We need a pneumatic two-jaw parallel gripper for the 40 mm bore place in our range. The buyers are machine builders and integrators who order from the catalogue and bolt it to adapter plates they already own. They run it at around 40 cycles a minute in ordinary dusty factories, -5 to 60 °C, on filtered air at 3 to 7 bar. Reckon on 1,000 a year. It's a mid-priced product: cost matters, but wear or a sticking jaw would cost us more.

Each jaw travels 10 mm at 250 mm/s. At 5 bar, with fingers 20 mm long, I want 435 N of closing force, both jaws together. That should hold a 2.2 kg part by friction alone with a safety factor of two. Fingers can be up to 100 mm long. Some people grip from inside, so at 7 bar each jaw must stand 347 N at 20 mm or 232 N at 100 mm. It should close to the same place within 0.05 mm. Keep it under 150 mm long with the jaws open, 60 thick, 65 high to the finger seats, and 1 kg. Those plates need M6 threads on 66 x 38 in its base, or room for M5 bolts from above on the same pattern, or for two cross bolts 66 apart. Air is G1/8. Fingers locate on an 8 mm key between two M6 threads 20 apart. Customers add their own 8 mm inductive sensors, and must be able to set both signals anywhere in the stroke with the fingers on.

We have the usual shop for this trade: CNC mills and lathes, saws, grinding, an assembly and test bench. Outside we can call on foundries, moulders, sheet metal and wire shops, heat treaters, platers, label printers, and the seal and fastener dealers.

# The design

## What the air gives and what the fingers ask

A 40 mm piston on a 14 mm rod pulls (1,257 - 154) mm² x 0.5 MPa = 551 N at 5 bar. At 7 bar it pulls 772 N and pushes 880 N. The jaws must return 435 N from the 551 N, after friction.

Payload follows from force: 435 x 0.1 / (2 x 9.81) = 2.2 kg, at friction 0.1 and safety factor two.

The structure is set by long fingers gripping from inside. The guide's middle ends up 117 mm below the tip of a 100 mm finger, so the moment is 232 x 117 = 27 N m a jaw. The 20 mm finger gives only 13 N m.

## Turning one piston into two jaws

I assume friction 0.1 and 45 N of seal drag. Closing force is then (551 - 45) / tan(ramp angle + 5.7°), less 51 N of guide friction.

| Drive | At the brief's limits | Result |
|---|---|---|
| Lying piston, rack and pinion | 40 bore + two 5 mm walls + 23 mm jaw = 73 mm high | Over 65 |
| Upright piston, two bell cranks | A 13 mm arm swings 45° for 10 mm; three joints a jaw | More joints with play |
| Upright piston, 45° wedge | 10 mm stroke, 363 N | Short of 435 |
| Upright piston, 30° wedge | 17.3 mm stroke, about 650 N | 4.3 mm more stroke and a third more air, for force nobody asked for |
| Upright piston, wedge 13:10 | 13 mm stroke and 0.2 for the hooks' play, 486 N | Chosen |

The ramps lie 37.6° from the piston's axis. With 20 mm fingers, the wedge's downward pull at the jaw's inner end largely balances the finger's tilting moment, so guide friction stays near that 51 N.

## Fitting a cylinder under a jaw guide

The piston's lower stop is 6.6 mm above the base. A 5.6 mm rim and 13.2 mm of stroke bring it to 25.4, under a roof at 26.5. The jaw guide starts at 32. Its slot is 12 high under 7 mm lips, so the body is 51 high and the finger pads reach 55.

From roof to wedge pocket there is only 4.5 mm for the rod's guide, and the seal groove takes 2.2 of it. So a 21 mm boss hangs 4.8 mm from the roof into a cup in the piston. The guide becomes 9.3 mm long, and the boss is also the upper stop. It halts the wedge 0.2 mm under the dust cover.

The piston has 0.125 mm a side in the bore. The rod carries it; only its seal touches.

## Jaws in a plain slot

At 40 cycles a minute a jaw slides 800 mm a minute, so I chose greased plain slides; their wear isn't shown yet. Ground steel jaws run directly in the hard-anodised body, with about 0.03 mm of play after coating. The necks guide sideways; the flanges carry the tilt.

Fully open, about 30 mm of the jaw's sole is still on the floor. The loads on lips and floor centre about 20 mm apart, so the lips take 27,100 / 20 = 1.4 kN. It falls on the last 10 mm of the slot, where each side wall is 8.5 mm thick on average. Tension and bending there come to about 49 MPa.

## Hooks

Each end of the wedge is a T: a flange 10.5 wide and 4 thick on a 5 mm web. The flange's outer face opens the jaw and its inner faces close it. At 7 bar a hook pulls with 386 / sin 37.6° = 633 N. The least contact is at full opening, about 25 mm², which gives 25 MPa.

The jaw's neck is 13.94 wide and the slot 10.8, leaving walls of 1.57 mm, less 0.2 at the undercuts. Tension and bending in the full walls come to about 300 MPa at 7 bar, and twice that if one jaw takes the whole pull. That rules out aluminium jaws and calls for hardened steel. At the undercuts bending stress is (1.57 / 1.37)² = 1.3 times higher, and the slot's sharp corners add to it. Fatigue there has to be worked out before release; if it fails, the walls must be thicker.

## Signals that can be set with the fingers on

The sensor stands still and its target moves. Sliding the sensor instead would take 10 mm or more, and the overhang that shelters it is 9.5 deep.

A 6 mm steel nut runs along a plastic holder under each jaw, on a screw whose head faces outward. It travels 16 mm: 10 for the stroke and 6 so that either edge can switch. One turn moves it 0.45 mm. An O-ring squeezed under a nylon-insert nut holds the setting. The screw is brass, which an inductive sensor sees less readily than the steel target.

## Making 1,000 a year

That volume suits metal cut from bar and sheet. Only the small plastic holder gets a mould.

| Piece | Material | Process | What it asks of the shape |
|---|---|---|---|
| Body | 7075-T6 | Milled, drilled, fine bored, hard anodised, honed | Relief at the top of the bore for boring tool and hone |
| Jaws, 2 | 16MnCr5 | Milled, case hardened, ground, nickel plated | Undercuts beside the neck; T-slot milled to size |
| Wedge and rod | 16MnCr5 | Turned, milled, hardened, ground | Rounded roots |
| Piston | 7075-T6 | Turned, anodised | Round features only |
| End cover | 6061-T6 | Milled, anodised | Notches open at the edge |
| Dust cover | Stainless 304 | Laser cut, countersunk | Flat |
| Sensor brackets, 2 | 6061-T6 | Milled, slit, anodised | Straight slit |
| Targets, 2 | 11SMnPb30 | Sawn, tapped, zinc plated | Bar section kept |
| Target holders, 2 | Acetal | Moulded, drilled | One pull, with draft |
| Label | PET | Die cut | Flat outline |

Bought in: nitrile O-rings, screws, nuts and two 3 mm balls.

## Air in, cables out

The left port closes. A 2.5 mm riser and a cross drilling lead to the relief above the piston, and pressed balls shut their outer ends. The right port opens, through a slanted drilling and a channel in the end cover. At 325 mm/s of piston speed the air moves at 1,257 x 325 / 4.9 = 83 m/s, well below sonic.

Two hoses and two optional sensor cables stay outside. Nothing is wired inside.

## Putting it together

1. Press in the balls, fit the rod seal and grease the slides.
2. Fit the target sets to the jaws and slide the jaws in to 13 mm short of closed.
3. Lower the wedge. Its hooks drop into both slots and draw the jaws in.
4. Bolt on the piston from below at 6 N m, then fit the gasket and end cover.
5. Fit the dust cover and brackets, test with air, then stick on the label.

To renew the piston seal, take out any gripped part, vent the air that a check valve holds in the cylinder, take the gripper off its plate, open the end cover and unbolt the piston from the rod.

## Check against the brief

| Target | Verdict |
|---|---|
| 40 mm bore | Met |
| 10 mm a jaw | Met: the hooks' play takes 0.12 / cos 37.6° = 0.15 mm, so 13 mm of piston stroke would leave 9.85. The piston therefore has 0.15 x 1.3 = 0.2 mm more, and 13.2 / 1.3 - 0.15 = 10.0 |
| 435 N closing | To be tested; 486 N worked out |
| 2.2 kg by friction | To be tested with the force |
| 347 N at 20 mm, 232 N at 100 mm | To be tested; slot walls about 49 MPa |
| 250 mm/s, 40 cycles a minute | To be tested; 325 / 1.3 = 250 |
| Within 0.05 mm | To be tested |
| 150 x 60 x 65 mm | Met: 131.1 x 50 x 55, fully open, over the screw heads |
| 1 kg | About 0.8 kg estimated; to be weighed |
| Mounting, air and finger interfaces | Sizes met: 66 x 38 in the base, cross holes 66 apart, 8 mm key between M6 threads 20 apart, and G1/8 with fittings that seal on the face. Strength under the front M5 heads is open |
| Customer's 8 mm sensors | Seats met; missed for long sensors over long plates without notches. The sensor's face stands 31.6 mm above the base, so a longer sensor, or its cable, reaches below it; a base plate longer than 81 mm then needs notches. Question to the buyer: may customers' plates be notched, or should the catalogue limit the sensor's length? |
| Signals anywhere in the stroke | To be tested with sensors fitted; 16 mm of adjustment |
| 3 to 7 bar, -5 to 60 °C, dust | To be tested |
| No wear or sticking jaws | Not shown; needs an endurance run in dust |
| Mid price | Not costed |

Trade-offs and open points, besides fatigue in the jaws' slot walls:

- The slot's ends have no scrapers, so dust reaches the grease, and the rated force depends on that grease. If the endurance run shows wear or sticking, the ends need scrapers.
- A fixed part gripped off centre loads one hook and pushes the rod sideways. Gripping from inside at 7 bar is worst, with (880 - 45) / tan 43.3° = 886 N. Mean pressure on its lands is then 886 / (14 x 6.8) = 9.3 MPa; edge pressure may reach several times that. The instructions must forbid it. Question to the buyer: is that limit acceptable, or must the rod's guide be longer?
- Only 1.14 mm of metal separates each port's thread from the screw threads beside it, and 1.05 mm the jaw guide from the bolt counterbores. Under the heads of the two front M5 bolts, 1.75 mm is left above the cross bolts' counterbores. Whether that bears the preload must be worked out; if not, the M5 seats must sit higher.
- The holder's ribs have 0.15 mm a side in the jaw, so a gate mark there must be trimmed flush.

## Lost air still drops the part

Without air the grip is not assured: there is no spring, and a ramp 37.6° from the piston's axis does not lock. So the instructions require a pilot-operated double check valve with a manual vent at the ports wherever a falling part can hurt someone. How long it holds a 2.2 kg part has to be tested before release.

design.py (build123d, millimetres) builds the pieces and their assembly, and ends with product, the parts list, where each made piece names the folder of its shop programs. Its other words: bodies: what moves as one, the first standing still; joins: how the copies of a body hold; joints: a tree, each at 0 in the pose drawn; stops: copies that meet at the end of a range; loops: pins that close a linkage; couples: gears, screws, belts and cables; order: each copy with the way it comes from, and how far; show: about six seconds of the product at work; along: threaded on before the wire is fixed; yearly: how many are made in a year; spec: the ratings, loads, sizes and flows of such a product; aside: pushed off its place meanwhile; drives: what moves each axis; tools: tool points with their payload.

FILE: design.py
"""Pneumatic two-jaw wedge gripper, 40 mm bore, 10 mm stroke a jaw."""

from math import atan2, degrees, radians, sqrt, tan

from build123d import *


# Motion
JAW_STROKE = 10
RAMP_RISE = 13  # the wedge's way for the jaw's stroke, without play
PISTON_STROKE = RAMP_RISE + 0.2  # the rest takes up the hooks' play
SLOPE = JAW_STROKE / RAMP_RISE
RAMP_ANGLE = degrees(atan2(JAW_STROKE, RAMP_RISE))
OPENING = 1.5
LIFT = OPENING / SLOPE

# Threads and drills
PORT_THREAD = 9.728
PITCH = {2.5: 0.45, 3: 0.5, 4: 0.7, 5: 0.8, 6: 1, PORT_THREAD: 0.907}
TAP_DRILL = {2.5: 2.05, 3: 2.5, 4: 3.3, 5: 4.2, 6: 5, PORT_THREAD: 8.8}
DRILL_ANGLE = 140
EDGE = 0.3  # broken edges and lead-ins

# Body, outside
BODY_L, BODY_W, BODY_H = 100, 50, 51
BASE_L = 81
OVERHANG_Z = 26
FRONT_L, END_W = 80, 37  # the flat front and the flat ends, with slanted corners between them
BEVEL = 8
RECESS_L, RECESS_DEPTH = 56.5, 5.4
SENSOR_NOTCH_W = 10

# Body, guide
GUIDE_Z, GUIDE_H, GUIDE_W = 32, 12, 26.4
NECK_W = 14
LIP_EDGE = 0.5  # chamfer under each lip, clear of the root of the jaw's neck
GUIDE_PLAY = 0.06  # half of it is left after coating

# Body, cylinder
BORE = 40  # H7, fine bored in line with the rod's guide; both are honed smooth after anodising, to Ra 0.4
ROD_D = 14
ROOF_Z = 26.5
BORE_LEAD, LEAD_ANGLE = 0.7, 30  # lead-in for the seals
RELIEF_D, RELIEF_H = 42, 2.3  # run-out for boring tool and hone; it also admits the closing air
POCKET_L, POCKET_W, POCKET_R, POCKET_Z = 40, 12, 4.5, 31  # room for the lowered wedge
BOSS_D, BOSS_Z = 21, 21.7  # hangs from the roof, lengthens the rod's guide and is the piston's upper stop
ROD_WAY_D = 16  # the rod's way in between the lips
ROD_GROOVE_D, ROD_GROOVE_W = 17.1, 2.2
ROD_SEAL_Z = (BOSS_Z + POCKET_Z) / 2

# Body, mounting
MOUNT_X, MOUNT_Y = 66, 38
MOUNT_D, MOUNT_THREAD, MOUNT_TAP = 5.2, 6, 17
MOUNT_CBORE_D, MOUNT_CBORE_DEPTH = 9.5, 20  # for ISO 4762 M5
CROSS_Z = 24.5
CROSS_TAP = 14  # from the back
BASE_DOWEL_D, BASE_DOWEL_DEPTH = 5, 6  # H7 for ISO 2338 pins
BACK_DOWEL_D, BACK_DOWEL_DEPTH, BACK_DOWEL_X = 6, 9, 50  # H7 for ISO 2338 pins
REAM_STOCK, REAM_ROOM = 0.2, 0.7

# Body, air
PORT_X, PORT_Z = 48, 12.5
PORT_TAP, PORT_DEPTH = 8, 12.5
PORT_MOUTH_D = 10.4
PLUG_X, PLUG_Z = 21, 25
PLUG_BALL, PLUG_HOLE_D = 3, 2.95
PLUG_SEAT_DEPTH, AIRWAY_D = 2.35, 2.5  # the ball is pressed home onto this step
PLUG_RECESS_D, PLUG_RECESS_DEPTH = 4.5, 0.6
AIRWAY_L = 22  # the cross drilling behind the ball, which ends in the relief
RISER_Y, RISER_TOP = -15, PLUG_Z - 0.2  # from the closing port up to the cross drilling
FEED_Z, FEED_ANGLE, FEED_L = 5.9, 45, 10  # slants from the cylinder's mouth up to the opening port

# End cover
COVER_L, COVER_T = 56.3, 5.2
COVER_SCREW, COVER_SCREW_L, COVER_HOLE_D = 4, 10, 4.3
COVER_SCREW_X = 32
COVER_SCREW_Y = 42
COVER_TAP, COVER_DRILL = 8.6, 10
HEAD_NOTCH_W, HEAD_NOTCH_DEPTH = 8.4, 2.6
PILOT_D, PILOT_H = BORE - 0.1, 1.2  # centres the cover in the cylinder; the recess's walls keep it square
SEAT_Z = RECESS_DEPTH + PILOT_H  # the pilot's face is the piston's lower stop
DISH_D, DISH_FLOOR = 30, 1.8
AIR_CHANNEL_W, AIR_CHANNEL_REACH, AIR_CHANNEL_FLOOR = 4, 20.3, 3.2
GASKET = (43.5, 1.5)  # O-ring S44: bore and cord
GASKET_GROOVE_D, GASKET_GROOVE_W, GASKET_GROOVE_DEPTH = GASKET[0] + 2 * GASKET[1], 2.1, 1.15

# Dust cover and label
DUST_L, DUST_W, DUST_T, DUST_R = 30, 32, 1.5, 4.5
DUST_EDGE_R = 0.4  # left by tumbling
DUST_SCREW, DUST_SCREW_L = 3, 8
DUST_HOLE_D, DUST_SINK_D = 3.6, 5.7  # for DIN 965 M3
FLAT_HEAD_D, FLAT_HEAD_RIM = 5.6, 0.15
LABEL_SEAT_L, LABEL_SEAT_H, LABEL_SEAT_DEPTH, LABEL_Z = 30, 12.5, 0.5, 35
LABEL_ROOM = 0.5
LABEL_L, LABEL_H, LABEL_T = LABEL_SEAT_L - LABEL_ROOM, LABEL_SEAT_H - LABEL_ROOM, 0.2

# Piston: z from the underside of its rim
PISTON_D, PISTON_T = BORE - 0.25, 5.6  # the rod's guide carries it, so that only its seal touches the cylinder
CUP_D, CUP_Z = BOSS_D + 1, BOSS_Z - PISTON_STROKE - SEAT_Z  # takes the body's boss
HUB_D, HUB_H = 28, 4.3  # dips into the end cover's dish
PISTON_GROOVE_D, PISTON_GROOVE_W = 35.75, 3.1  # for the ring BS 4518 0356-24, squeezed 11%
SPIGOT_D, SPIGOT_L, SOCKET_DEPTH = 10, 2.1, 2.3
RING_SEAT_D, RING_SEAT_DEPTH = 11.6, 1.2
BOLT, BOLT_L, BOLT_HOLE_D = 6, 12, 6.6
BOLT_HEAD_D, BOLT_SINK_D = 13.44, 13.6  # ISO 10642 M6
BOLT_TAP, BOLT_DRILL = 11.5, 14
PISTON_SEAL, ROD_SEAL, SPIGOT_SEAL = (35.6, 2.4), (14, 1.8), (10, 1)  # bore and cord

# Wedge
ROD_PLAY, SPIGOT_PLAY = 0.05, 0.04  # 0.03 of each is left after coating
WEDGE_Z = POCKET_Z + 0.3  # underside of the head, jaws closed
WEDGE_H, WEDGE_TOP_L, WEDGE_L = 6.3, 29.5, 34
HOOK_W, HOOK_T = 10.5, 4  # the flange of each hook
HOOK_LEAD = 0.6  # lead-in round the foot of the flange
WEB_W, WEB_L, WEB_R = 5, 4, 0.5  # the web behind it, with rounded roots
ROD_L = WEDGE_Z - SEAT_Z - CUP_Z
ROD_LEAD = 0.6
ROD_ROOT = 0.5  # radius under the head, whose sides run as far down the rod

# Jaw: x from the gripper's middle when closed, z from the guide's floor
JAW_NOSE, JAW_END = 0.5, BODY_L / 2
JAW_H, JAW_W = 23, 26
JAW_NECK_W = NECK_W - GUIDE_PLAY
JAW_SOLE, JAW_SHOULDER = GUIDE_PLAY / 2, GUIDE_H - GUIDE_PLAY / 2
NOSE_H = BODY_H - GUIDE_Z - 0.4
JAW_EDGE = 0.4
UNDERCUT_DEPTH, UNDERCUT_H, UNDERCUT_Z = 0.2, 1, JAW_SHOULDER + 0.1  # grinding relief at the root of the neck
NOSE_LEAD = 0.6  # lead-in to the guide
PAD_L, KEY_W, KEY_DEPTH = 12, 8, 3.5
KEY_SLOT_W = KEY_W + 0.014  # as ground; the nickel brings it to the middle of H7
KEY_X = JAW_END - PAD_L - KEY_W / 2
PAD_XS = [KEY_X + side * (KEY_W + PAD_L) / 2 for side in (-1, 1)]
FINGER_THREAD = 6
FINGER_TAP, FINGER_DRILL = 12, 14.5
END_HOLE_D, END_HOLE_Y, END_HOLE_Z = 2.5, 11.6, 8.3
END_HOLE_DEPTH = 5
HOOK_PLAY, HOOK_ROOM = 0.06, 0.15  # on each working face; beside the flange
SLOT_W = HOOK_W + 2 * HOOK_ROOM
LIP_DEPTH = HOOK_T + WEB_L - 0.3  # from the ramp to the jaw's slanted end
LIP_TIP_Z = 17  # the lips end in a flat
MOUTH_X = WEDGE_TOP_L / 2 - (GUIDE_Z + NOSE_H - WEDGE_Z - WEDGE_H) * SLOPE  # where the ramp meets the top of the nose
MOUTH_LEAD, MOUTH_R = 0.5, 0.8  # lead-in round the mouth of the T-slot
ENTRY = 13  # the hooks drop into jaws that stand this far from closed, give or take 0.7
CHANNEL_W, CHANNEL_H = 10, 6.4
CHANNEL_X, CHANNEL_R = 22.5, 2.2  # inner end of the holder's channel
CHANNEL_ROOT = 0.5  # radius under its roof
GROOVE_W, GROOVE_H, GROOVE_Z = 12, 2, 2
GROOVE_X, GROOVE_R = 25, 4.3  # inner end of the side grooves

# Sensor target: a steel nut that a captive screw moves along a plastic holder under the jaw
TARGET_L, TARGET_W, TARGET_H = 6, 6, 4.5
TARGET_Z = 0.6  # underside of target and holder; a flush sensor of 1.5 or 2 range is set 1 below it
TARGET_ROOM = 0.2
SWITCH_POINTS = [1, 9]  # opening at which the right sensor goes off and the left on; each sets from 0 to 10
HOLDER_W, HOLDER_H, HOLDER_OUT = CHANNEL_W - TARGET_ROOM, CHANNEL_H - TARGET_ROOM - TARGET_Z, 3.3
HOLDER_IN, HOLDER_LEAD = 22.5, 0.5
TRACK_L, TRACK_W, TRACK_H = JAW_STROKE + 2 * TARGET_L, TARGET_W + TARGET_ROOM, TARGET_H + TARGET_ROOM / 2
TRACK_DRAFT, TRACK_R = 0.5, 0.3
RIB_W, RIB_H, RIB_RUN = 11.7, 1.8, 3
ADJUSTER, ADJUSTER_L, ADJUSTER_Z, ADJUSTER_HOLE_D = 2.5, 30, 3.2, 2.6
NUT_AF, NUT_H, NUT_TOTAL_H, NUT_COLLAR = 5, 2, 2.75, (4.7, 4)  # ISO 10511 M2.5
FRICTION_RING, FRICTION_GAP = (2.5, 1), 0.75  # an O-ring, squeezed between nut and holder
LOCK_SCREW, LOCK_SCREW_L, LOCK_TIP_D = 5, 10, 3.8
LOCK_TIP_L = (LOCK_SCREW - LOCK_TIP_D) / 2

# Sensor bracket
BRACKET_T, BRACKET_L, BRACKET_H, BRACKET_Z = 10, 23, 12, 17
BRACKET_NOSE, BRACKET_HEEL = 2.5, 0.8
SENSOR_D = 8  # H7, for an M8 or plain 8 mm inductive sensor
SENSOR_X = (BASE_L + BRACKET_T) / 2
TRACK_X = SENSOR_X - JAW_STROKE / 2  # middle of the target's track
SLIT_W = 1.2
BRACKET_SCREW, BRACKET_SCREW_L, BRACKET_HOLE_D = 3, 14, 3.4
BRACKET_SCREW_Y, BRACKET_SCREW_PITCH = 7.5, 6
BRACKET_TAP, BRACKET_DRILL = 5, 5.8
CLAMP_SCREW, CLAMP_SCREW_L, CLAMP_HOLE_D, CLAMP_Y = 2.5, 8, 2.9, -7.5
CLAMP_SEAT_D, CLAMP_SEAT_DEPTH = 5.5, 1.5

# Screw heads: diameter, height, height of the rim, diameter of the crown
PAN_HEAD = {2.5: (5, 2.1, 0.9, 2.9), 3: (5.6, 2.4, 1.05, 3.2)}  # ISO 7045
BUTTON_HEAD = {4: (7.6, 2.2, 0.35, 3.1)}  # ISO 7380
HEX_KEY = {4: 2.5, 5: 2.5, 6: 4}


def pair(pitch):
    return [-pitch / 2, pitch / 2]


def grid(x_pitch, y_pitch):
    return [(x, y) for x in pair(x_pitch) for y in pair(y_pitch)]


MOUNT_HOLES = grid(MOUNT_X, MOUNT_Y)
COVER_HOLES = grid(COVER_SCREW_X, COVER_SCREW_Y)
DUST_HOLES = grid(DUST_L - 2 * DUST_R, DUST_W - 2 * DUST_R)
BRACKET_SCREW_ZS = [BRACKET_Z + z for z in pair(BRACKET_SCREW_PITCH)]
UP = (Align.CENTER, Align.CENTER, Align.MIN)
DOWN = (Align.CENTER, Align.CENTER, Align.MAX)


def both_sides(half):
    """The outline that has these corners on one side of the X axis."""
    return half + [(x, -y) for x, y in reversed(half)]


def all_round(quarter):
    """The outline, counter-clockwise, that has these corners in its first quadrant."""
    return both_sides(quarter + [(-x, y) for x, y in reversed(quarter)])


BODY_PLAN = all_round([(BODY_L / 2, END_W / 2), (FRONT_L / 2, BODY_W / 2)])
CROWN_Z = BRACKET_H / 2 - BRACKET_NOSE  # where the bracket's rounded nose meets its chamfers
CROWN_Y = -sqrt((BRACKET_L / 2) ** 2 - CROWN_Z ** 2)
BRACKET_SIDE = [(CROWN_Y, CROWN_Z), (CROWN_Y + BRACKET_NOSE, BRACKET_H / 2),
                (BRACKET_L / 2 - BRACKET_HEEL, BRACKET_H / 2), (BRACKET_L / 2, BRACKET_H / 2 - BRACKET_HEEL)]
FEED_WAY = Vector(PORT_X / 2, PORT_DEPTH - BODY_W / 2).normalized()  # from the cylinder's axis to the opening port's end
FEED = Axis(FEED_WAY * BORE / 2 + (0, 0, FEED_Z), FEED_WAY + (0, 0, tan(radians(FEED_ANGLE))))


def facing(at, outward):
    """A place on a face, with its z out of the metal."""
    return Plane(origin=at, z_dir=outward).location


def ramp_plane(top_z):
    """Square to the right ramp at the wedge's top edge: x across the hook, y out of the ramp, z down along it."""
    return Plane(origin=(WEDGE_TOP_L / 2, 0, top_z), x_dir=(0, 1, 0), z_dir=(JAW_STROKE, 0, -RAMP_RISE))


JAW_RAMP = ramp_plane(WEDGE_Z + WEDGE_H - GUIDE_Z)


def stepped_hole(*steps, mouth=0, point=True):
    """What a hole takes away below z = 0: (diameter, depth) for each step, a countersunk mouth and the drill's point."""
    first = steps[0][0]
    z = -(mouth - first) / 2 if mouth else 0
    outline = [(0, 0), (mouth / 2, 0)] if mouth else [(0, 0)]
    for d, depth in steps:
        outline += [(d / 2, z), (d / 2, -depth)]
        z = -depth
    outline.append((0, z - d / 2 / tan(radians(DRILL_ANGLE / 2)) if point else z))
    with BuildPart() as hole:
        with BuildSketch(Plane.XZ):
            Polygon(*reversed(outline), align=None)
        revolve(axis=Axis.Z)
    return hole.part


def tapped_hole(thread, tap_depth, drill_depth, mouth=0):
    return stepped_hole((thread, tap_depth), (TAP_DRILL[thread], drill_depth), mouth=mouth)


def dowel_hole(d, depth):
    return stepped_hole((d, depth), (d - REAM_STOCK, depth + REAM_ROOM), mouth=d + 2 * EDGE)


def make_body():
    front, back, below = (0, -1, 0), (0, 1, 0), (0, 0, -1)
    with BuildPart() as body:
        # Block with slanted corners, two overhangs, two bevels and the end cover's recess
        with BuildSketch():
            Polygon(*BODY_PLAN, align=None)
        extrude(amount=BODY_H)
        with Locations(*[(x, 0, 0) for x in pair(BODY_L)]):
            Box(BODY_L - BASE_L, BODY_W, OVERHANG_Z, align=UP, mode=Mode.SUBTRACT)
        with BuildSketch(Plane.YZ):
            with Locations(*[(y, BODY_H) for y in pair(BODY_W)]):
                RegularPolygon(BEVEL, 4)
        extrude(amount=BODY_L, both=True, mode=Mode.SUBTRACT)
        Box(RECESS_L, BODY_W, RECESS_DEPTH, align=UP, mode=Mode.SUBTRACT)

        # T-slot, and a notch for the sensor in each overhang
        with Locations((0, 0, GUIDE_Z)):
            Box(BODY_L, GUIDE_W, GUIDE_H, align=UP, mode=Mode.SUBTRACT)
            Box(BODY_L, NECK_W, BODY_H - GUIDE_Z, align=UP, mode=Mode.SUBTRACT)
        with BuildSketch(Plane.YZ):
            with Locations(*[(y, GUIDE_Z + GUIDE_H) for y in pair(NECK_W)]):
                RegularPolygon(LIP_EDGE, 4)
        extrude(amount=BODY_L, both=True, mode=Mode.SUBTRACT)
        with Locations(*[(x, 0, OVERHANG_Z) for x in pair(BODY_L)]):
            Box(BODY_L - BASE_L, SENSOR_NOTCH_W, GUIDE_Z - OVERHANG_Z, align=UP, mode=Mode.SUBTRACT)

        # Wedge pocket
        with BuildSketch(Plane.XY.offset(POCKET_Z)):
            RectangleRounded(POCKET_L, POCKET_W, POCKET_R)
            Circle(ROD_WAY_D / 2)
        extrude(amount=BODY_H - POCKET_Z, mode=Mode.SUBTRACT)

        # Cylinder, relief, boss, the rod's guide and its seal groove
        groove_low, groove_high = [ROD_SEAL_Z + z for z in pair(ROD_GROOVE_W)]
        with BuildSketch(Plane.XZ):
            Polygon(
                (0, RECESS_DEPTH), (BORE / 2 + BORE_LEAD * tan(radians(LEAD_ANGLE)), RECESS_DEPTH),
                (BORE / 2, RECESS_DEPTH + BORE_LEAD), (BORE / 2, ROOF_Z - RELIEF_H),
                (RELIEF_D / 2, ROOF_Z - RELIEF_H), (RELIEF_D / 2, ROOF_Z),
                (BOSS_D / 2, ROOF_Z), (BOSS_D / 2, BOSS_Z), (ROD_D / 2, BOSS_Z),
                (ROD_D / 2, groove_low), (ROD_GROOVE_D / 2, groove_low),
                (ROD_GROOVE_D / 2, groove_high), (ROD_D / 2, groove_high),
                (ROD_D / 2, POCKET_Z - EDGE), (ROD_D / 2 + EDGE, POCKET_Z), (0, POCKET_Z), align=None)
        revolve(axis=Axis.Z, mode=Mode.SUBTRACT)

        # Upright mounting holes
        with Locations(*[(x, y, BODY_H) for x, y in MOUNT_HOLES]):
            CounterBoreHole(MOUNT_D / 2, MOUNT_CBORE_D / 2, MOUNT_CBORE_DEPTH)
        with Locations(*[facing((x, y, 0), below) for x, y in MOUNT_HOLES]):
            add(stepped_hole((MOUNT_THREAD, MOUNT_TAP), mouth=MOUNT_THREAD + 2 * EDGE, point=False), mode=Mode.SUBTRACT)

        # Cross mounting holes
        with Locations(*[facing((x, -BODY_W / 2, CROSS_Z), front) for x in pair(MOUNT_X)]):
            add(stepped_hole((MOUNT_CBORE_D, MOUNT_CBORE_DEPTH), (MOUNT_D, BODY_W), mouth=MOUNT_CBORE_D + EDGE), mode=Mode.SUBTRACT)
        with Locations(*[facing((x, BODY_W / 2, CROSS_Z), back) for x in pair(MOUNT_X)]):
            add(stepped_hole((MOUNT_THREAD, CROSS_TAP), mouth=MOUNT_THREAD + 2 * EDGE, point=False), mode=Mode.SUBTRACT)

        # Dowel holes in the base and the back
        with Locations(*[facing((x, 0, 0), below) for x in pair(MOUNT_X)]):
            add(dowel_hole(BASE_DOWEL_D, BASE_DOWEL_DEPTH), mode=Mode.SUBTRACT)
        with Locations(*[facing((x, BODY_W / 2, PORT_Z), back) for x in pair(BACK_DOWEL_X)]):
            add(dowel_hole(BACK_DOWEL_D, BACK_DOWEL_DEPTH), mode=Mode.SUBTRACT)

        # G1/8 ports: the left one closes, the right one opens
        with Locations(*[facing((x, -BODY_W / 2, PORT_Z), front) for x in pair(PORT_X)]):
            add(tapped_hole(PORT_THREAD, PORT_TAP, PORT_DEPTH, PORT_MOUTH_D), mode=Mode.SUBTRACT)
        with Locations(facing((-PLUG_X, -BODY_W / 2, PLUG_Z), front)):
            add(stepped_hole((PLUG_RECESS_D, PLUG_RECESS_DEPTH), (PLUG_HOLE_D, PLUG_SEAT_DEPTH), (AIRWAY_D, AIRWAY_L)),
                mode=Mode.SUBTRACT)

        # Riser through the closing port, with a seat for a second ball, and the opening port's feed
        with Locations(facing((-PLUG_X, RISER_Y, RECESS_DEPTH), below)):
            add(stepped_hole((PLUG_HOLE_D, PLUG_SEAT_DEPTH + EDGE), (AIRWAY_D, RISER_TOP - RECESS_DEPTH),
                             mouth=PLUG_HOLE_D + 2 * EDGE), mode=Mode.SUBTRACT)
        with Locations(facing(FEED.position, -FEED.direction)):
            Hole(AIRWAY_D / 2, FEED_L)

        # Seat for the label
        with BuildSketch(Plane.XZ.offset(BODY_W / 2)):
            with Locations((0, LABEL_Z)):
                SlotOverall(LABEL_SEAT_L, LABEL_SEAT_H)
        extrude(amount=-LABEL_SEAT_DEPTH, mode=Mode.SUBTRACT)

        # Threads for the end cover, the dust cover and the brackets
        with Locations(*[facing((x, y, RECESS_DEPTH), below) for x, y in COVER_HOLES]):
            add(tapped_hole(COVER_SCREW, COVER_TAP, COVER_DRILL, COVER_SCREW + EDGE), mode=Mode.SUBTRACT)
        with Locations(*[(x, y, BODY_H) for x, y in DUST_HOLES]):
            CounterSinkHole(DUST_SCREW / 2, DUST_SCREW / 2 + EDGE, BODY_H - GUIDE_Z - GUIDE_H, counter_sink_angle=90)
        with Locations(*[facing((x, BRACKET_SCREW_Y, z), (x, 0, 0)) for x in pair(BASE_L) for z in BRACKET_SCREW_ZS]):
            add(tapped_hole(BRACKET_SCREW, BRACKET_TAP, BRACKET_DRILL, BRACKET_SCREW + EDGE), mode=Mode.SUBTRACT)
    return body.part


def make_jaw():
    outward = (1, 0, 0)
    with BuildPart() as jaw:
        # Flanges, neck and two pads with the key slot between them
        with BuildSketch(Plane.YZ.offset(JAW_NOSE)) as flanges:
            with Locations((0, GUIDE_H / 2)):
                Rectangle(JAW_W, GUIDE_H - GUIDE_PLAY)
            chamfer(flanges.vertices(), JAW_EDGE)
            with Locations((0, JAW_SOLE)):
                Rectangle(JAW_NECK_W, NOSE_H - JAW_SOLE, align=(Align.CENTER, Align.MIN))
        extrude(amount=JAW_END - JAW_NOSE)
        with Locations((KEY_X, 0, JAW_H)):
            Box(2 * PAD_L + KEY_W, JAW_NECK_W, JAW_H - NOSE_H, align=DOWN)
            Box(KEY_SLOT_W, JAW_NECK_W, KEY_DEPTH, align=DOWN, mode=Mode.SUBTRACT)
        chamfer(jaw.edges().group_by(Axis.Z)[-1], JAW_EDGE)
        with Locations(*[(0, y, UNDERCUT_Z) for y in pair(JAW_NECK_W)]):
            Box(BODY_L, 2 * UNDERCUT_DEPTH, UNDERCUT_H, align=UP, mode=Mode.SUBTRACT)
        with BuildSketch(Plane.XY.offset(UNDERCUT_Z)):
            with Locations(*[(JAW_NOSE, y) for y in pair(JAW_NECK_W)]):
                RegularPolygon(NOSE_LEAD, 4)
            with Locations(*[(JAW_END, y) for y in pair(JAW_NECK_W)]):
                RegularPolygon(JAW_EDGE, 4)
        extrude(amount=NOSE_H, mode=Mode.SUBTRACT)

        # Slanted end and the T-slot for the wedge's hook
        with BuildSketch(JAW_RAMP):
            with Locations((0, HOOK_PLAY)):
                Rectangle(SLOT_W, HOOK_T + 2 * HOOK_PLAY, align=(Align.CENTER, Align.MAX))
            Rectangle(WEB_W + 2 * WEB_R, LIP_DEPTH, align=(Align.CENTER, Align.MAX))
            with Locations((0, -LIP_DEPTH)):
                Rectangle(BODY_W, JAW_H, align=(Align.CENTER, Align.MAX))
        extrude(amount=JAW_END, both=True, mode=Mode.SUBTRACT)

        # Blunt tips on the lips, and the lead-in round the slot's mouth
        with Locations((JAW_NOSE, 0, LIP_TIP_Z)):
            Box(HOOK_T, SLOT_W, NOSE_H - LIP_TIP_Z, align=UP, mode=Mode.SUBTRACT)
        with BuildSketch(Plane.XY.offset(NOSE_H)):
            RectangleRounded(2 * (MOUTH_X + MOUTH_LEAD), SLOT_W + 2 * MOUTH_LEAD, MOUTH_R)
        extrude(amount=-MOUTH_LEAD - 0.1, taper=45, mode=Mode.SUBTRACT)

        # Channel for the target's holder, with a groove in each side
        with BuildSketch():
            with Locations((JAW_END, 0)):
                RectangleRounded(2 * (JAW_END - CHANNEL_X), CHANNEL_W, CHANNEL_R)
        extrude(amount=CHANNEL_H, mode=Mode.SUBTRACT)
        rim, *_, roof = jaw.edges(Select.LAST).filter_by_position(Axis.X, CHANNEL_X - 1, JAW_END - 1).group_by(Axis.Z)
        chamfer(rim, JAW_EDGE)
        fillet(roof, CHANNEL_ROOT)
        with BuildSketch(Plane.XY.offset(GROOVE_Z)):
            with Locations((JAW_END, 0)):
                RectangleRounded(2 * (JAW_END - GROOVE_X), GROOVE_W, GROOVE_R)
        extrude(amount=GROOVE_H, mode=Mode.SUBTRACT)

        # Finger threads, lock screw and the two holes in the end
        with Locations(*[(x, 0, JAW_H) for x in PAD_XS]):
            add(tapped_hole(FINGER_THREAD, FINGER_TAP, FINGER_DRILL, FINGER_THREAD + EDGE), mode=Mode.SUBTRACT)
        with Locations((KEY_X, 0, JAW_H)):
            Hole(LOCK_SCREW / 2)
        with Locations(*[facing((JAW_END, y, END_HOLE_Z), outward) for y in pair(END_HOLE_Y)]):
            add(stepped_hole((END_HOLE_D, END_HOLE_DEPTH)), mode=Mode.SUBTRACT)
    return jaw.part


def make_wedge():
    # Roof-shaped head with a hook on each slope, on its rod
    rod_r, spigot_r = (ROD_D - ROD_PLAY) / 2, (SPIGOT_D - SPIGOT_PLAY) / 2
    end = -ROD_L - SPIGOT_L
    with BuildPart() as wedge:
        with BuildSketch(Plane.XZ):
            Polygon((0, 0), (WEDGE_L / 2 - HOOK_LEAD, 0), (WEDGE_L / 2, HOOK_LEAD),
                    (WEDGE_L / 2, WEDGE_H - (WEDGE_L - WEDGE_TOP_L) / 2 / SLOPE),
                    (WEDGE_TOP_L / 2, WEDGE_H), (0, WEDGE_H), align=None)
        extrude(amount=HOOK_W / 2, both=True)
        with BuildSketch(ramp_plane(WEDGE_H)):
            with Locations(*[(y, -HOOK_T - WEB_L / 2) for y in pair(HOOK_W)]):
                RectangleRounded(HOOK_W - WEB_W, WEB_L, WEB_R)
        extrude(amount=WEDGE_L, both=True, mode=Mode.SUBTRACT)
        with BuildSketch(Plane.YZ.offset(WEDGE_L / 2)):
            with Locations(*[(y, 0) for y in pair(HOOK_W)]):
                RegularPolygon(HOOK_LEAD, 4)
        extrude(amount=-HOOK_T, mode=Mode.SUBTRACT)
        mirror(about=Plane.YZ)
        with BuildSketch(Plane.XZ) as rod:
            Polygon((0, end), (spigot_r - EDGE, end), (spigot_r, end + EDGE), (spigot_r, -ROD_L),
                    (rod_r - ROD_LEAD * tan(radians(LEAD_ANGLE)), -ROD_L), (rod_r, ROD_LEAD - ROD_L),
                    (rod_r, 0), (rod_r + 2 * ROD_ROOT, 0), (0, ROD_ROOT), align=None)
            fillet(rod.vertices().sort_by_distance((rod_r, 0, 0))[0], ROD_ROOT)
        revolve(axis=Axis.Z)
        with Locations(*[(0, y, 0) for y in pair(HOOK_W + ROD_D)]):
            Box(ROD_D, ROD_D, 2 * ROD_ROOT, mode=Mode.SUBTRACT)
        with Locations(facing((0, 0, end), (0, 0, -1))):
            add(tapped_hole(BOLT, BOLT_TAP, BOLT_DRILL, BOLT + 2 * EDGE), mode=Mode.SUBTRACT)
    return wedge.part


def make_piston():
    # Grooved rim on a sunken hub, with a socket for the rod
    with BuildPart() as piston:
        Cylinder(PISTON_D / 2, PISTON_T, align=UP)
        chamfer(piston.edges().filter_by(GeomType.CIRCLE), EDGE)
        Cylinder(HUB_D / 2, HUB_H, align=DOWN)
        chamfer(piston.edges().sort_by(Axis.Z)[0], EDGE)
        with BuildSketch(Plane.XY.offset(PISTON_T / 2)):
            Circle(BORE / 2)
            Circle(PISTON_GROOVE_D / 2, mode=Mode.SUBTRACT)
        extrude(amount=PISTON_GROOVE_W / 2, both=True, mode=Mode.SUBTRACT)
        with Locations((0, 0, PISTON_T)):
            add(stepped_hole((CUP_D, PISTON_T - CUP_Z), mouth=CUP_D + 2 * EDGE, point=False), mode=Mode.SUBTRACT)
        with Locations((0, 0, CUP_Z)):
            add(stepped_hole((RING_SEAT_D, RING_SEAT_DEPTH), (SPIGOT_D, SOCKET_DEPTH), mouth=RING_SEAT_D + EDGE, point=False),
                mode=Mode.SUBTRACT)
        with Locations(facing((0, 0, -HUB_H), (0, 0, -1))):
            CounterSinkHole(BOLT_HOLE_D / 2, BOLT_SINK_D / 2, counter_sink_angle=90)
    return piston.part


def make_end_cover():
    with BuildPart() as cover:
        Box(COVER_L, BODY_W, COVER_T, align=UP)
        chamfer(cover.edges().filter_by(Axis.Y).group_by(Axis.Z)[-1], EDGE)

        # Pilot, and the gasket's closed groove round it
        Cylinder(PILOT_D / 2, COVER_T + PILOT_H, align=UP)
        with BuildSketch(Plane.XY.offset(COVER_T)):
            Circle(GASKET_GROOVE_D / 2)
            Circle(GASKET_GROOVE_D / 2 - GASKET_GROOVE_W, mode=Mode.SUBTRACT)
        extrude(amount=-GASKET_GROOVE_DEPTH, mode=Mode.SUBTRACT)

        # Dish for the piston's hub, and the opening air's channel into it
        with Locations((0, 0, DISH_FLOOR)):
            Cylinder(DISH_D / 2, COVER_T, align=UP, mode=Mode.SUBTRACT)
        with BuildSketch(Plane.XY.offset(AIR_CHANNEL_FLOOR)):
            end = FEED_WAY * (AIR_CHANNEL_REACH - AIR_CHANNEL_W / 2)
            SlotCenterPoint(end / 2, end, AIR_CHANNEL_W)
        extrude(amount=COVER_T, mode=Mode.SUBTRACT)

        # Screw holes, with notches for the heads that are open to front and back
        with BuildSketch():
            with Locations(*grid(COVER_SCREW_X, BODY_W)):
                SlotCenterToCenter(BODY_W - COVER_SCREW_Y, HEAD_NOTCH_W, rotation=90)
        extrude(amount=HEAD_NOTCH_DEPTH, mode=Mode.SUBTRACT)
        with Locations(*COVER_HOLES):
            Hole(COVER_HOLE_D / 2)
    return cover.part


def make_dust_cover():
    with BuildPart() as cover:
        with BuildSketch():
            RectangleRounded(DUST_L, DUST_W, DUST_R)
        extrude(amount=DUST_T)
        fillet(cover.edges().group_by(Axis.Z)[-1], DUST_EDGE_R)
        with Locations(*[(x, y, DUST_T) for x, y in DUST_HOLES]):
            CounterSinkHole(DUST_HOLE_D / 2, DUST_SINK_D / 2, counter_sink_angle=90)
    return cover.part


def make_sensor_bracket():
    with BuildPart() as bracket:
        with BuildSketch(Plane.YZ):
            with BuildLine():
                Polyline(*both_sides(BRACKET_SIDE))
                RadiusArc((CROWN_Y, -CROWN_Z), (CROWN_Y, CROWN_Z), BRACKET_L / 2)
            make_face()
        extrude(amount=BRACKET_T / 2, both=True)

        # Sensor seat, slit toward the front
        Hole(SENSOR_D / 2)
        chamfer(bracket.edges(Select.LAST).filter_by(GeomType.CIRCLE), EDGE)
        Box(SLIT_W, BRACKET_L, BRACKET_H, align=(Align.CENTER, Align.MAX, Align.CENTER), mode=Mode.SUBTRACT)

        # Clamp screw across the slit, and two mounting screws
        with Locations(Plane.YZ.offset(BRACKET_T / 2)):
            with Locations((CLAMP_Y, 0)):
                CounterBoreHole(CLAMP_HOLE_D / 2, CLAMP_SEAT_D / 2, CLAMP_SEAT_DEPTH, BRACKET_T / 2)
                Hole(CLAMP_SCREW / 2)
            with Locations(*[(BRACKET_SCREW_Y, z) for z in pair(BRACKET_SCREW_PITCH)]):
                Hole(BRACKET_HOLE_D / 2)
    return bracket.part


def target_track():
    """The room in the holder, open below, in which the target runs."""
    with BuildPart() as track:
        with BuildSketch(Plane.XY.offset(TRACK_H)):
            with Locations((TRACK_X - JAW_END, 0)):
                Rectangle(TRACK_L, TRACK_W)
        extrude(amount=-TRACK_H, taper=-TRACK_DRAFT)
        fillet(track.edges().filter_by(Axis.X).group_by(Axis.Z)[-1], TRACK_R)
    return track.part


def make_target_holder(drilled=True):
    # x from the jaw's end, z from the holder's underside
    root = (HOLDER_LEAD - HOLDER_IN, HOLDER_W / 2)
    with BuildPart() as holder:
        # Shank, and a head that stops against the jaw's end
        with BuildSketch():
            Polygon(*both_sides([(HOLDER_OUT, RIB_W / 2), (0, RIB_W / 2), (0, HOLDER_W / 2), root,
                                 (-HOLDER_IN, HOLDER_W / 2 - HOLDER_LEAD)]), align=None)
        extrude(amount=HOLDER_H)
        fillet(holder.edges().filter_by(Axis.Z).group_by(Axis.X)[-1], HOLDER_LEAD)
        fillet(holder.edges().group_by(Axis.Z)[-1], EDGE)

        # Ribs for the jaw's grooves
        with BuildSketch(Plane.XY.offset(GROOVE_Z - TARGET_Z)):
            Polygon(*both_sides([(0, RIB_W / 2), (RIB_RUN - HOLDER_IN, RIB_W / 2), root]), align=None)
        extrude(amount=RIB_H)

        # Track for the target, the seat for the lock screw's tip and the adjusting screw's bearings
        add(target_track(), mode=Mode.SUBTRACT)
        with Locations((KEY_X - JAW_END, 0, HOLDER_H)):
            CounterSinkHole(LOCK_TIP_D / 2, LOCK_SCREW / 2, counter_sink_angle=90)
        if drilled:
            with Locations(facing((0, 0, ADJUSTER_Z - TARGET_Z), (1, 0, 0))):
                Hole(ADJUSTER_HOLE_D / 2)
    return holder.part


def make_sensor_target():
    # A tapped block
    with BuildPart() as target:
        Box(TARGET_L, TARGET_W, TARGET_H, align=UP)
        with Locations(facing((0, 0, ADJUSTER_Z - TARGET_Z), (1, 0, 0))):
            Hole(ADJUSTER / 2)
    return target.part


def make_label():
    with BuildPart() as label:
        with BuildSketch():
            SlotOverall(LABEL_L, LABEL_H)
        extrude(amount=LABEL_T)
    return label.part


def cross_recess(span):
    """A cross recess below z = 0."""
    with BuildPart() as recess:
        for plane in (Plane.XZ, Plane.YZ):
            with BuildSketch(plane):
                Polygon((-span / 2, 0), (-span / 6, -span / 2), (span / 6, -span / 2), (span / 2, 0), align=None)
            extrude(amount=span / 9, both=True)
    return recess.part


def hex_socket(thread):
    """A hexagon socket below z = 0."""
    with BuildPart() as socket:
        with BuildSketch():
            RegularPolygon(HEX_KEY[thread] / 2, 6, major_radius=False)
        extrude(amount=-0.35 * thread)
    return socket.part


def domed_screw(thread, length, head, drive):
    head_d, head_h, rim, crown_d = head
    r, tip = thread / 2, 0.1 * thread
    with BuildPart() as screw:
        with BuildSketch(Plane.XZ):
            with BuildLine():
                Polyline((crown_d / 2, head_h), (0, head_h), (0, -length), (r - tip, -length), (r, tip - length),
                         (r, 0), (head_d / 2, 0), (head_d / 2, rim))
                RadiusArc((head_d / 2, rim), (crown_d / 2, head_h), -head_d / 2)
            make_face()
        revolve(axis=Axis.Z)
        with Locations((0, 0, head_h)):
            add(drive, mode=Mode.SUBTRACT)
    return screw.part


def make_pan_screw(thread, length):
    return domed_screw(thread, length, PAN_HEAD[thread], cross_recess(thread))


def make_button_screw(thread, length):
    return domed_screw(thread, length, BUTTON_HEAD[thread], hex_socket(thread))


def flat_screw(thread, length, head_d, rim, drive):
    r, tip = thread / 2, 0.1 * thread
    with BuildPart() as screw:
        Cylinder(r, length, align=DOWN)
        chamfer(screw.edges().sort_by(Axis.Z)[0], tip)
        if rim:
            Cylinder(head_d / 2, rim, align=DOWN)
        with Locations((0, 0, -rim)):
            Cone(r, head_d / 2, head_d / 2 - r, align=DOWN)
        add(drive, mode=Mode.SUBTRACT)
    return screw.part


def make_dust_cover_screw():
    return flat_screw(DUST_SCREW, DUST_SCREW_L, FLAT_HEAD_D, FLAT_HEAD_RIM, cross_recess(DUST_SCREW))


def make_piston_bolt():
    return flat_screw(BOLT, BOLT_L, BOLT_HEAD_D, 0, hex_socket(BOLT))


def make_lock_screw():
    with BuildPart() as screw:
        Cylinder(LOCK_SCREW / 2, LOCK_SCREW_L, align=DOWN)
        chamfer(screw.edges().sort_by(Axis.Z)[0], LOCK_TIP_L)
        add(hex_socket(LOCK_SCREW), mode=Mode.SUBTRACT)
    return screw.part


def make_adjusting_nut():
    with BuildPart() as nut:
        with BuildSketch():
            RegularPolygon(NUT_AF / 2, 6, major_radius=False)
        extrude(amount=NUT_H)
        with Locations((0, 0, NUT_H)):
            Cone(NUT_COLLAR[0] / 2, NUT_COLLAR[1] / 2, NUT_TOTAL_H - NUT_H, align=UP)
        Hole(ADJUSTER / 2)
    return nut.part


def make_o_ring(bore, cord):
    with BuildPart() as ring:
        Torus((bore + cord) / 2, cord / 2)
    return ring.part


def make_plug_ball():
    with BuildPart() as ball:
        Sphere(PLUG_BALL / 2)
    return ball.part

# Places
PISTON_AT = SEAT_Z + LIFT
COVER_AT = RECESS_DEPTH - COVER_T
DUST_SCREW_AT = BODY_H + DUST_T + FLAT_HEAD_RIM - (DUST_SINK_D - FLAT_HEAD_D) / 2
JAWS = [Location((OPENING, 0, GUIDE_Z)), Location((-OPENING, 0, GUIDE_Z), (0, 0, 180))]
BRACKETS = [Location((SENSOR_X, 0, BRACKET_Z)), Location((-SENSOR_X, 0, BRACKET_Z), (0, 180, 0))]
BALLS = [(-PLUG_X, (PLUG_BALL - BODY_W) / 2, PLUG_Z), (-PLUG_X, RISER_Y, RECESS_DEPTH + EDGE + PLUG_BALL / 2)]
TARGET_XS = [SENSOR_X - point - edge for point, edge in zip(SWITCH_POINTS, pair(TARGET_L))]
NUT_X = JAW_END - HOLDER_IN - FRICTION_GAP
ALONG_X, AGAINST_X = (0, 90, 0), (0, -90, 0)

if __name__ == "__main__":
    jaw, target, bracket = make_jaw(), make_sensor_target(), make_sensor_bracket()
    holder, adjuster, lock_screw = make_target_holder(), make_pan_screw(ADJUSTER, ADJUSTER_L), make_lock_screw()
    nut, friction_ring, ball = make_adjusting_nut(), make_o_ring(*FRICTION_RING), make_plug_ball()
    bracket_screw, clamp_screw = make_pan_screw(BRACKET_SCREW, BRACKET_SCREW_L), make_pan_screw(CLAMP_SCREW, CLAMP_SCREW_L)
    cover_screw, dust_screw = make_button_screw(COVER_SCREW, COVER_SCREW_L), make_dust_cover_screw()
    assembly = Compound(children=[
        Location((0, 0, 0)) * make_body(),  # Body-1
        *[Location(at) * ball for at in BALLS],  # Plug ball
        Location((0, 0, ROD_SEAL_Z)) * make_o_ring(*ROD_SEAL),  # Rod seal-1
        *[place * jaw for place in JAWS],  # Jaw
        *[place * Location((JAW_END, 0, TARGET_Z)) * holder for place in JAWS],  # Target holder
        *[place * Location((x, 0, TARGET_Z)) * target for place, x in zip(JAWS, TARGET_XS)],  # Sensor target
        *[place * Location((JAW_END + HOLDER_OUT, 0, ADJUSTER_Z), ALONG_X) * adjuster for place in JAWS],  # Adjusting screw
        *[place * Location((NUT_X + FRICTION_GAP / 2, 0, ADJUSTER_Z), ALONG_X) * friction_ring for place in JAWS],  # Friction ring
        *[place * Location((NUT_X, 0, ADJUSTER_Z), AGAINST_X) * nut for place in JAWS],  # Adjusting nut
        *[place * Location((KEY_X, 0, TARGET_Z + HOLDER_H - LOCK_TIP_L + LOCK_SCREW_L)) * lock_screw for place in JAWS],  # Lock screw
        Location((0, 0, WEDGE_Z + LIFT)) * make_wedge(),  # Wedge-1
        Location((0, 0, PISTON_AT)) * make_piston(),  # Piston-1
        Location((0, 0, PISTON_AT + PISTON_T / 2)) * make_o_ring(*PISTON_SEAL),  # Piston seal-1
        Location((0, 0, PISTON_AT + CUP_Z - RING_SEAT_DEPTH / 2)) * make_o_ring(*SPIGOT_SEAL),  # Spigot seal-1
        Location((0, 0, PISTON_AT - HUB_H + (BOLT_SINK_D - BOLT_HEAD_D) / 2), (180, 0, 0)) * make_piston_bolt(),  # Piston bolt-1
        Location((0, 0, RECESS_DEPTH - GASKET_GROOVE_DEPTH / 2)) * make_o_ring(*GASKET),  # Gasket-1
        Location((0, 0, COVER_AT)) * make_end_cover(),  # End cover-1
        *[Location((x, y, COVER_AT + HEAD_NOTCH_DEPTH), (180, 0, 0)) * cover_screw for x, y in COVER_HOLES],  # End cover screw
        Location((0, 0, BODY_H)) * make_dust_cover(),  # Dust cover-1
        *[Location((x, y, DUST_SCREW_AT)) * dust_screw for x, y in DUST_HOLES],  # Dust cover screw
        *[place * bracket for place in BRACKETS],  # Sensor bracket
        *[place * Location((BRACKET_T / 2, BRACKET_SCREW_Y, z), ALONG_X) * bracket_screw
          for place in BRACKETS for z in pair(BRACKET_SCREW_PITCH)],  # Bracket screw
        *[place * Location((BRACKET_T / 2 - CLAMP_SEAT_DEPTH, CLAMP_Y, 0), ALONG_X) * clamp_screw for place in BRACKETS],  # Clamp screw
        Location((0, LABEL_SEAT_DEPTH - BODY_W / 2, LABEL_Z), (90, 0, 0)) * make_label(),  # Label-1
    ])

SIDES = [(1, "right", 1), (2, "left", -1)]  # copy, name, way out along x
JAW_SET = {"jaw": ["Jaw", "Target holder", "Lock screw", "Friction ring"],
           "screw": ["Adjusting screw", "Adjusting nut"], "target": ["Sensor target"]}
SETTING_RATIO = -PITCH[ADJUSTER] / 360


def copies(name, count):
    return [f"{name}-{n + 1}" for n in range(count)]


def setting_joints(n, name, way):
    """The adjusting screw turns in its holder, and the target runs along it from one end of the track to the other."""
    at, axis = [way * (TRACK_X + OPENING), 0, GUIDE_Z + ADJUSTER_Z], [way, 0, 0]
    ends = [TRACK_X + x - TARGET_XS[n - 1] for x in pair(TRACK_L - TARGET_L)]
    return [
        {"name": f"{name} adjuster", "type": "hinge", "on": f"{name} jaw", "moves": f"{name} screw", "at": at, "axis": axis,
         "range": sorted(end / SETTING_RATIO for end in ends), "holds_by": [f"Friction ring-{n}", f"Adjusting nut-{n}"]},
        {"name": f"{name} setting", "type": "slide", "on": f"{name} jaw", "moves": f"{name} target", "at": at, "axis": axis,
         "range": ends}]


def jaw_steps(n, name, way):
    return [
        {"group": f"{name} target set", "steps": [
            {"put": [f"Target holder-{n}"]},
            {"put": [f"Sensor target-{n}"], "from": [0, 0, -1], "travel": 10},
            {"put": [f"Adjusting screw-{n}"], "from": [way, 0, 0], "travel": 35},
            {"put": [f"Friction ring-{n}"], "from": [-way, 0, 0], "travel": 10},
            # Run on until it touches the ring, and a good half turn further.
            {"put": [f"Adjusting nut-{n}"], "from": [-way, 0, 0], "travel": 10}]},
        {"group": f"{name} jaw set", "steps": [
            {"put": [f"Jaw-{n}"]},
            {"put": [f"@{name} target set"], "from": [way, 0, 0], "travel": 35},
            # Its tip pegs the holder: seated lightly, with thread locker, and left alone when the target is set.
            {"put": [f"Lock screw-{n}"], "from": [0, 0, 1], "travel": 25}]},
        {"put": [f"@{name} jaw set"], "from": [way, 0, 0], "travel": 55}]


def hooking_places():
    """Where body and jaws stand, seen from the wedge, once its rod is in the guide and its hooks have dropped into the jaws.
    From there the body slides home along the rod and each jaw along its ramp: the sinking wedge draws the jaws in."""
    out = ENTRY - OPENING
    places = {copy: [0, 0, -out / SLOPE] for copy in ("Body-1", "Rod seal-1", *copies("Plug ball", 2))}
    for n, name, way in SIDES:
        places |= {f"{piece}-{n}": [way * out, 0, -out / SLOPE] for pieces in JAW_SET.values() for piece in pieces}
    return places


def bracket_steps(n, name, way):
    return [
        {"put": [f"Sensor bracket-{n}"], "from": [way, 0, 0], "travel": 25},
        {"put": [f"Bracket screw-{2 * n - 1}", f"Bracket screw-{2 * n}"], "from": [way, 0, 0], "travel": 30},
        {"put": [f"Clamp screw-{n}"], "from": [way, 0, 0], "travel": 25}]


product = {
    "name": "Pneumatic parallel gripper, 40 mm bore",
    "yearly": 1000,
    "pieces": {
        "Body": {"folder": "body", "material": "aluminium 7075-T6", "finish": "#5f6056 anodised aluminium"},
        "Jaw": {"folder": "jaw", "material": "case-hardening steel 16MnCr5", "finish": "nickel"},
        "Wedge": {"folder": "wedge", "material": "case-hardening steel 16MnCr5", "finish": "steel"},
        "Piston": {"folder": "piston", "material": "aluminium 7075-T6", "finish": "aluminium"},
        "End cover": {"folder": "end_cover", "material": "aluminium 6061-T6", "finish": "#1d1e1d anodised aluminium"},
        "Dust cover": {"folder": "dust_cover", "material": "stainless steel 304", "finish": "stainless steel"},
        "Sensor bracket": {"folder": "sensor_bracket", "material": "aluminium 6061-T6", "finish": "#1d1e1d anodised aluminium"},
        "Sensor target": {"folder": "sensor_target", "material": "free-cutting steel 11SMnPb30", "finish": "zinc steel"},
        "Target holder": {"folder": "target_holder", "material": "acetal (POM)", "finish": "black plastic"},
        "Label": {"folder": "label", "material": "PET", "finish": "#3f4878 plastic"},
        "Piston seal": {"bought": "ORING {}x{}".format(*PISTON_SEAL), "material": "rubber NBR"},
        "Rod seal": {"bought": "ORING {}x{}".format(*ROD_SEAL), "material": "rubber NBR"},
        "Spigot seal": {"bought": "ORING {}x{}".format(*SPIGOT_SEAL), "material": "rubber NBR"},
        "Gasket": {"bought": "ORING {}x{}".format(*GASKET), "material": "rubber NBR"},
        "Friction ring": {"bought": "ORING {}x{}".format(*FRICTION_RING), "material": "rubber NBR"},
        "Plug ball": {"bought": f"BALL {PLUG_BALL}", "finish": "chrome"},
        "Piston bolt": {"bought": f"ISO10642 M{BOLT}x{BOLT_L}"},
        "End cover screw": {"bought": f"ISO7380 M{COVER_SCREW}x{COVER_SCREW_L}", "finish": "nickel"},
        "Bracket screw": {"bought": f"ISO7045 M{BRACKET_SCREW}x{BRACKET_SCREW_L}", "finish": "nickel"},
        "Clamp screw": {"bought": f"ISO7045 M{CLAMP_SCREW}x{CLAMP_SCREW_L}", "finish": "nickel"},
        # Plated brass, which the sensor doesn't see behind the steel target.
        "Adjusting screw": {"bought": f"ISO7045 M{ADJUSTER}x{ADJUSTER_L}", "material": "brass C260", "finish": "nickel"},
        "Adjusting nut": {"bought": f"ISO10511 M{ADJUSTER}"},
        "Lock screw": {"bought": f"ISO4026 M{LOCK_SCREW}x{LOCK_SCREW_L}"},
        "Dust cover screw": {
            "bought": f"countersunk cross-head screw DIN 965 M{DUST_SCREW}x{DUST_SCREW_L}",
            "material": "stainless steel 304", "finish": "stainless steel", "grams": 0.5,
            "threads": [{"male": True, "d": DUST_SCREW, "pitch": PITCH[DUST_SCREW],
                         "from": [0, 0, -FLAT_HEAD_RIM - (FLAT_HEAD_D - DUST_SCREW) / 2], "to": [0, 0, -DUST_SCREW_L]}]},
    },
    "bodies": {
        "housing": ["Body-1"],
        "piston": ["Wedge-1", "Piston-1", "Piston seal-1", "Spigot seal-1", "Piston bolt-1"],
        **{f"{name} {body}": [f"{piece}-{n}" for piece in pieces] for n, name, way in SIDES for body, pieces in JAW_SET.items()},
    },
    # The balls go in with sealant, and the piston bolt and the cover, bracket and lock screws with thread locker
    "joins": [*[[ball, "Body-1", "press"] for ball in copies("Plug ball", 2)], ["Label-1", "Body-1", "glue"]],
    "joints": [
        {"name": "stroke", "type": "slide", "on": "housing", "moves": "piston", "at": [0, 0, ROD_SEAL_Z],
         "axis": [0, 0, 1], "range": [-LIFT, PISTON_STROKE - LIFT]},
        *[{"name": f"{name} slide", "type": "slide", "on": "housing", "moves": f"{name} jaw",
           "at": [way * KEY_X, 0, GUIDE_Z + GUIDE_H / 2], "axis": [way, 0, 0], "range": [-OPENING, PISTON_STROKE * SLOPE - OPENING]}
          for n, name, way in SIDES],
        *[joint for side in SIDES for joint in setting_joints(*side)],
    ],
    "couples": [{"follows": f"{name} setting", "drive": f"{name} adjuster", "ratio": SETTING_RATIO,
                 "between": [f"Sensor target-{n}", f"Adjusting screw-{n}"]} for n, name, way in SIDES],
    "stops": [
        {"joint": "stroke", "at": -LIFT, "between": ["Piston-1", "End cover-1"]},
        {"joint": "stroke", "at": PISTON_STROKE - LIFT, "between": ["Piston-1", "Body-1"]},
    ],
    # Each hook slides face to face in the slanted T-slot of its jaw
    "loops": [{"type": "slot", "between": [f"{name} jaw", "piston"],
               "at": [way * WEDGE_TOP_L / 2, 0, WEDGE_Z + LIFT + WEDGE_H / 2], "axis": [0, 1, 0],
               "along": [way * JAW_STROKE, 0, -RAMP_RISE]} for n, name, way in SIDES],
    # Air at 3 to 7 bar from a 5/2 valve outside; rated is the pull at 5 bar, peak the pull at 7 bar.
    # There are no electrics: the two seats for the optional 24 V sensors are empty, and their clamp screws only snug.
    "drives": [{"joint": "stroke", "by": ["Body-1", "Piston-1"], "rated": 551, "peak": 772, "speed": 325, "brake": False}],
    "tools": [{"on": f"Jaw-{n}", "at": [way * (KEY_X + OPENING), 0, GUIDE_Z + JAW_H], "payload_kg": 1.1} for n, name, way in SIDES],
    # Cylinder, rod guide, all seals, the T-slot and both hooks are coated with lithium grease, NLGI 2, as they go in.
    "order": [
        {"put": ["Body-1"]},
        {"put": ["Plug ball-1"], "from": [0, -1, 0], "travel": 10},
        {"put": ["Plug ball-2"], "from": [0, 0, -1], "travel": 15},
        # The rod seal is folded to go into its groove
        {"put": ["Rod seal-1"], "from": [0, 0, 1], "travel": 30},
        *[step for side in SIDES for step in jaw_steps(*side)],
        {"put": ["Wedge-1"], "from": [0, 0, 1], "travel": 35, "aside": hooking_places()},
        {"group": "piston set", "steps": [
            {"put": ["Piston-1"]},
            # The piston seal is stretched over the rim
            {"put": ["Piston seal-1"], "from": [0, 0, 1], "travel": 12},
            {"put": ["Spigot seal-1"], "from": [0, 0, 1], "travel": 10}]},
        {"put": ["@piston set"], "from": [0, 0, -1], "travel": 25},
        # Tightened to 6 N m, no more: 4 kN, or 150 MPa under the rod's shoulder.
        {"put": ["Piston bolt-1"], "from": [0, 0, -1], "travel": 30},
        {"group": "cover set", "steps": [
            {"put": ["End cover-1"]},
            {"put": ["Gasket-1"], "from": [0, 0, 1], "travel": 10}]},
        {"put": ["@cover set"], "from": [0, 0, -1], "travel": 15},
        {"put": copies("End cover screw", 4), "from": [0, 0, -1], "travel": 20},
        {"put": ["Dust cover-1"], "from": [0, 0, 1], "travel": 15},
        {"put": copies("Dust cover screw", 4), "from": [0, 0, 1], "travel": 20},
        *[step for side in SIDES for step in bracket_steps(*side)],
        {"put": ["Label-1"], "from": [0, -1, 0], "travel": 10},
    ],
    "show": [{"move": {"stroke": height - LIFT}, "seconds": 1.2} for height in (PISTON_STROKE, 0, PISTON_STROKE, 0, LIFT)],
    "spec": {
        "size": [BODY_L + 2 * (OPENING + HOLDER_OUT + PAN_HEAD[ADJUSTER][1]), BODY_W, GUIDE_Z + JAW_H],
        "grams": 800,
        "mates": [["Body-1", "G1/8"], ["Body-1", "M6"], ["Jaw-1", "M6"], ["Jaw-2", "M6"]],
        "work": [{"drive": "stroke", "by": "fluid", "out": "right slide", "travel": JAW_STROKE, "newtons": 435, "rated": 551}],
        # Opening at 7 bar, on fingers 20 and 100 long.
        "loads": [{"in": "Body-1", "bar": 7},
                  *[{"on": f"Jaw-{n}", "newtons": force, "way": [-way, 0, 0], "at": [way * (KEY_X + OPENING), 0, GUIDE_Z + JAW_H + reach]}
                    for n, name, way in SIDES for force, reach in ((347, 20), (232, 100))]],
        "flows": [
            {"of": "air", "bar": 7, "in": [PORT_X / 2, 1 - BODY_W / 2, PORT_Z], "out": list(FEED_WAY * (DISH_D + AIR_CHANNEL_W) / 2 + (0, 0, RECESS_DEPTH)), "bore": 2},
            {"of": "air", "bar": 7, "in": [-PORT_X / 2, 1 - BODY_W / 2, PORT_Z], "out": [-BORE / 3, 0, ROOF_Z - 2], "bore": 2}],
    },
}
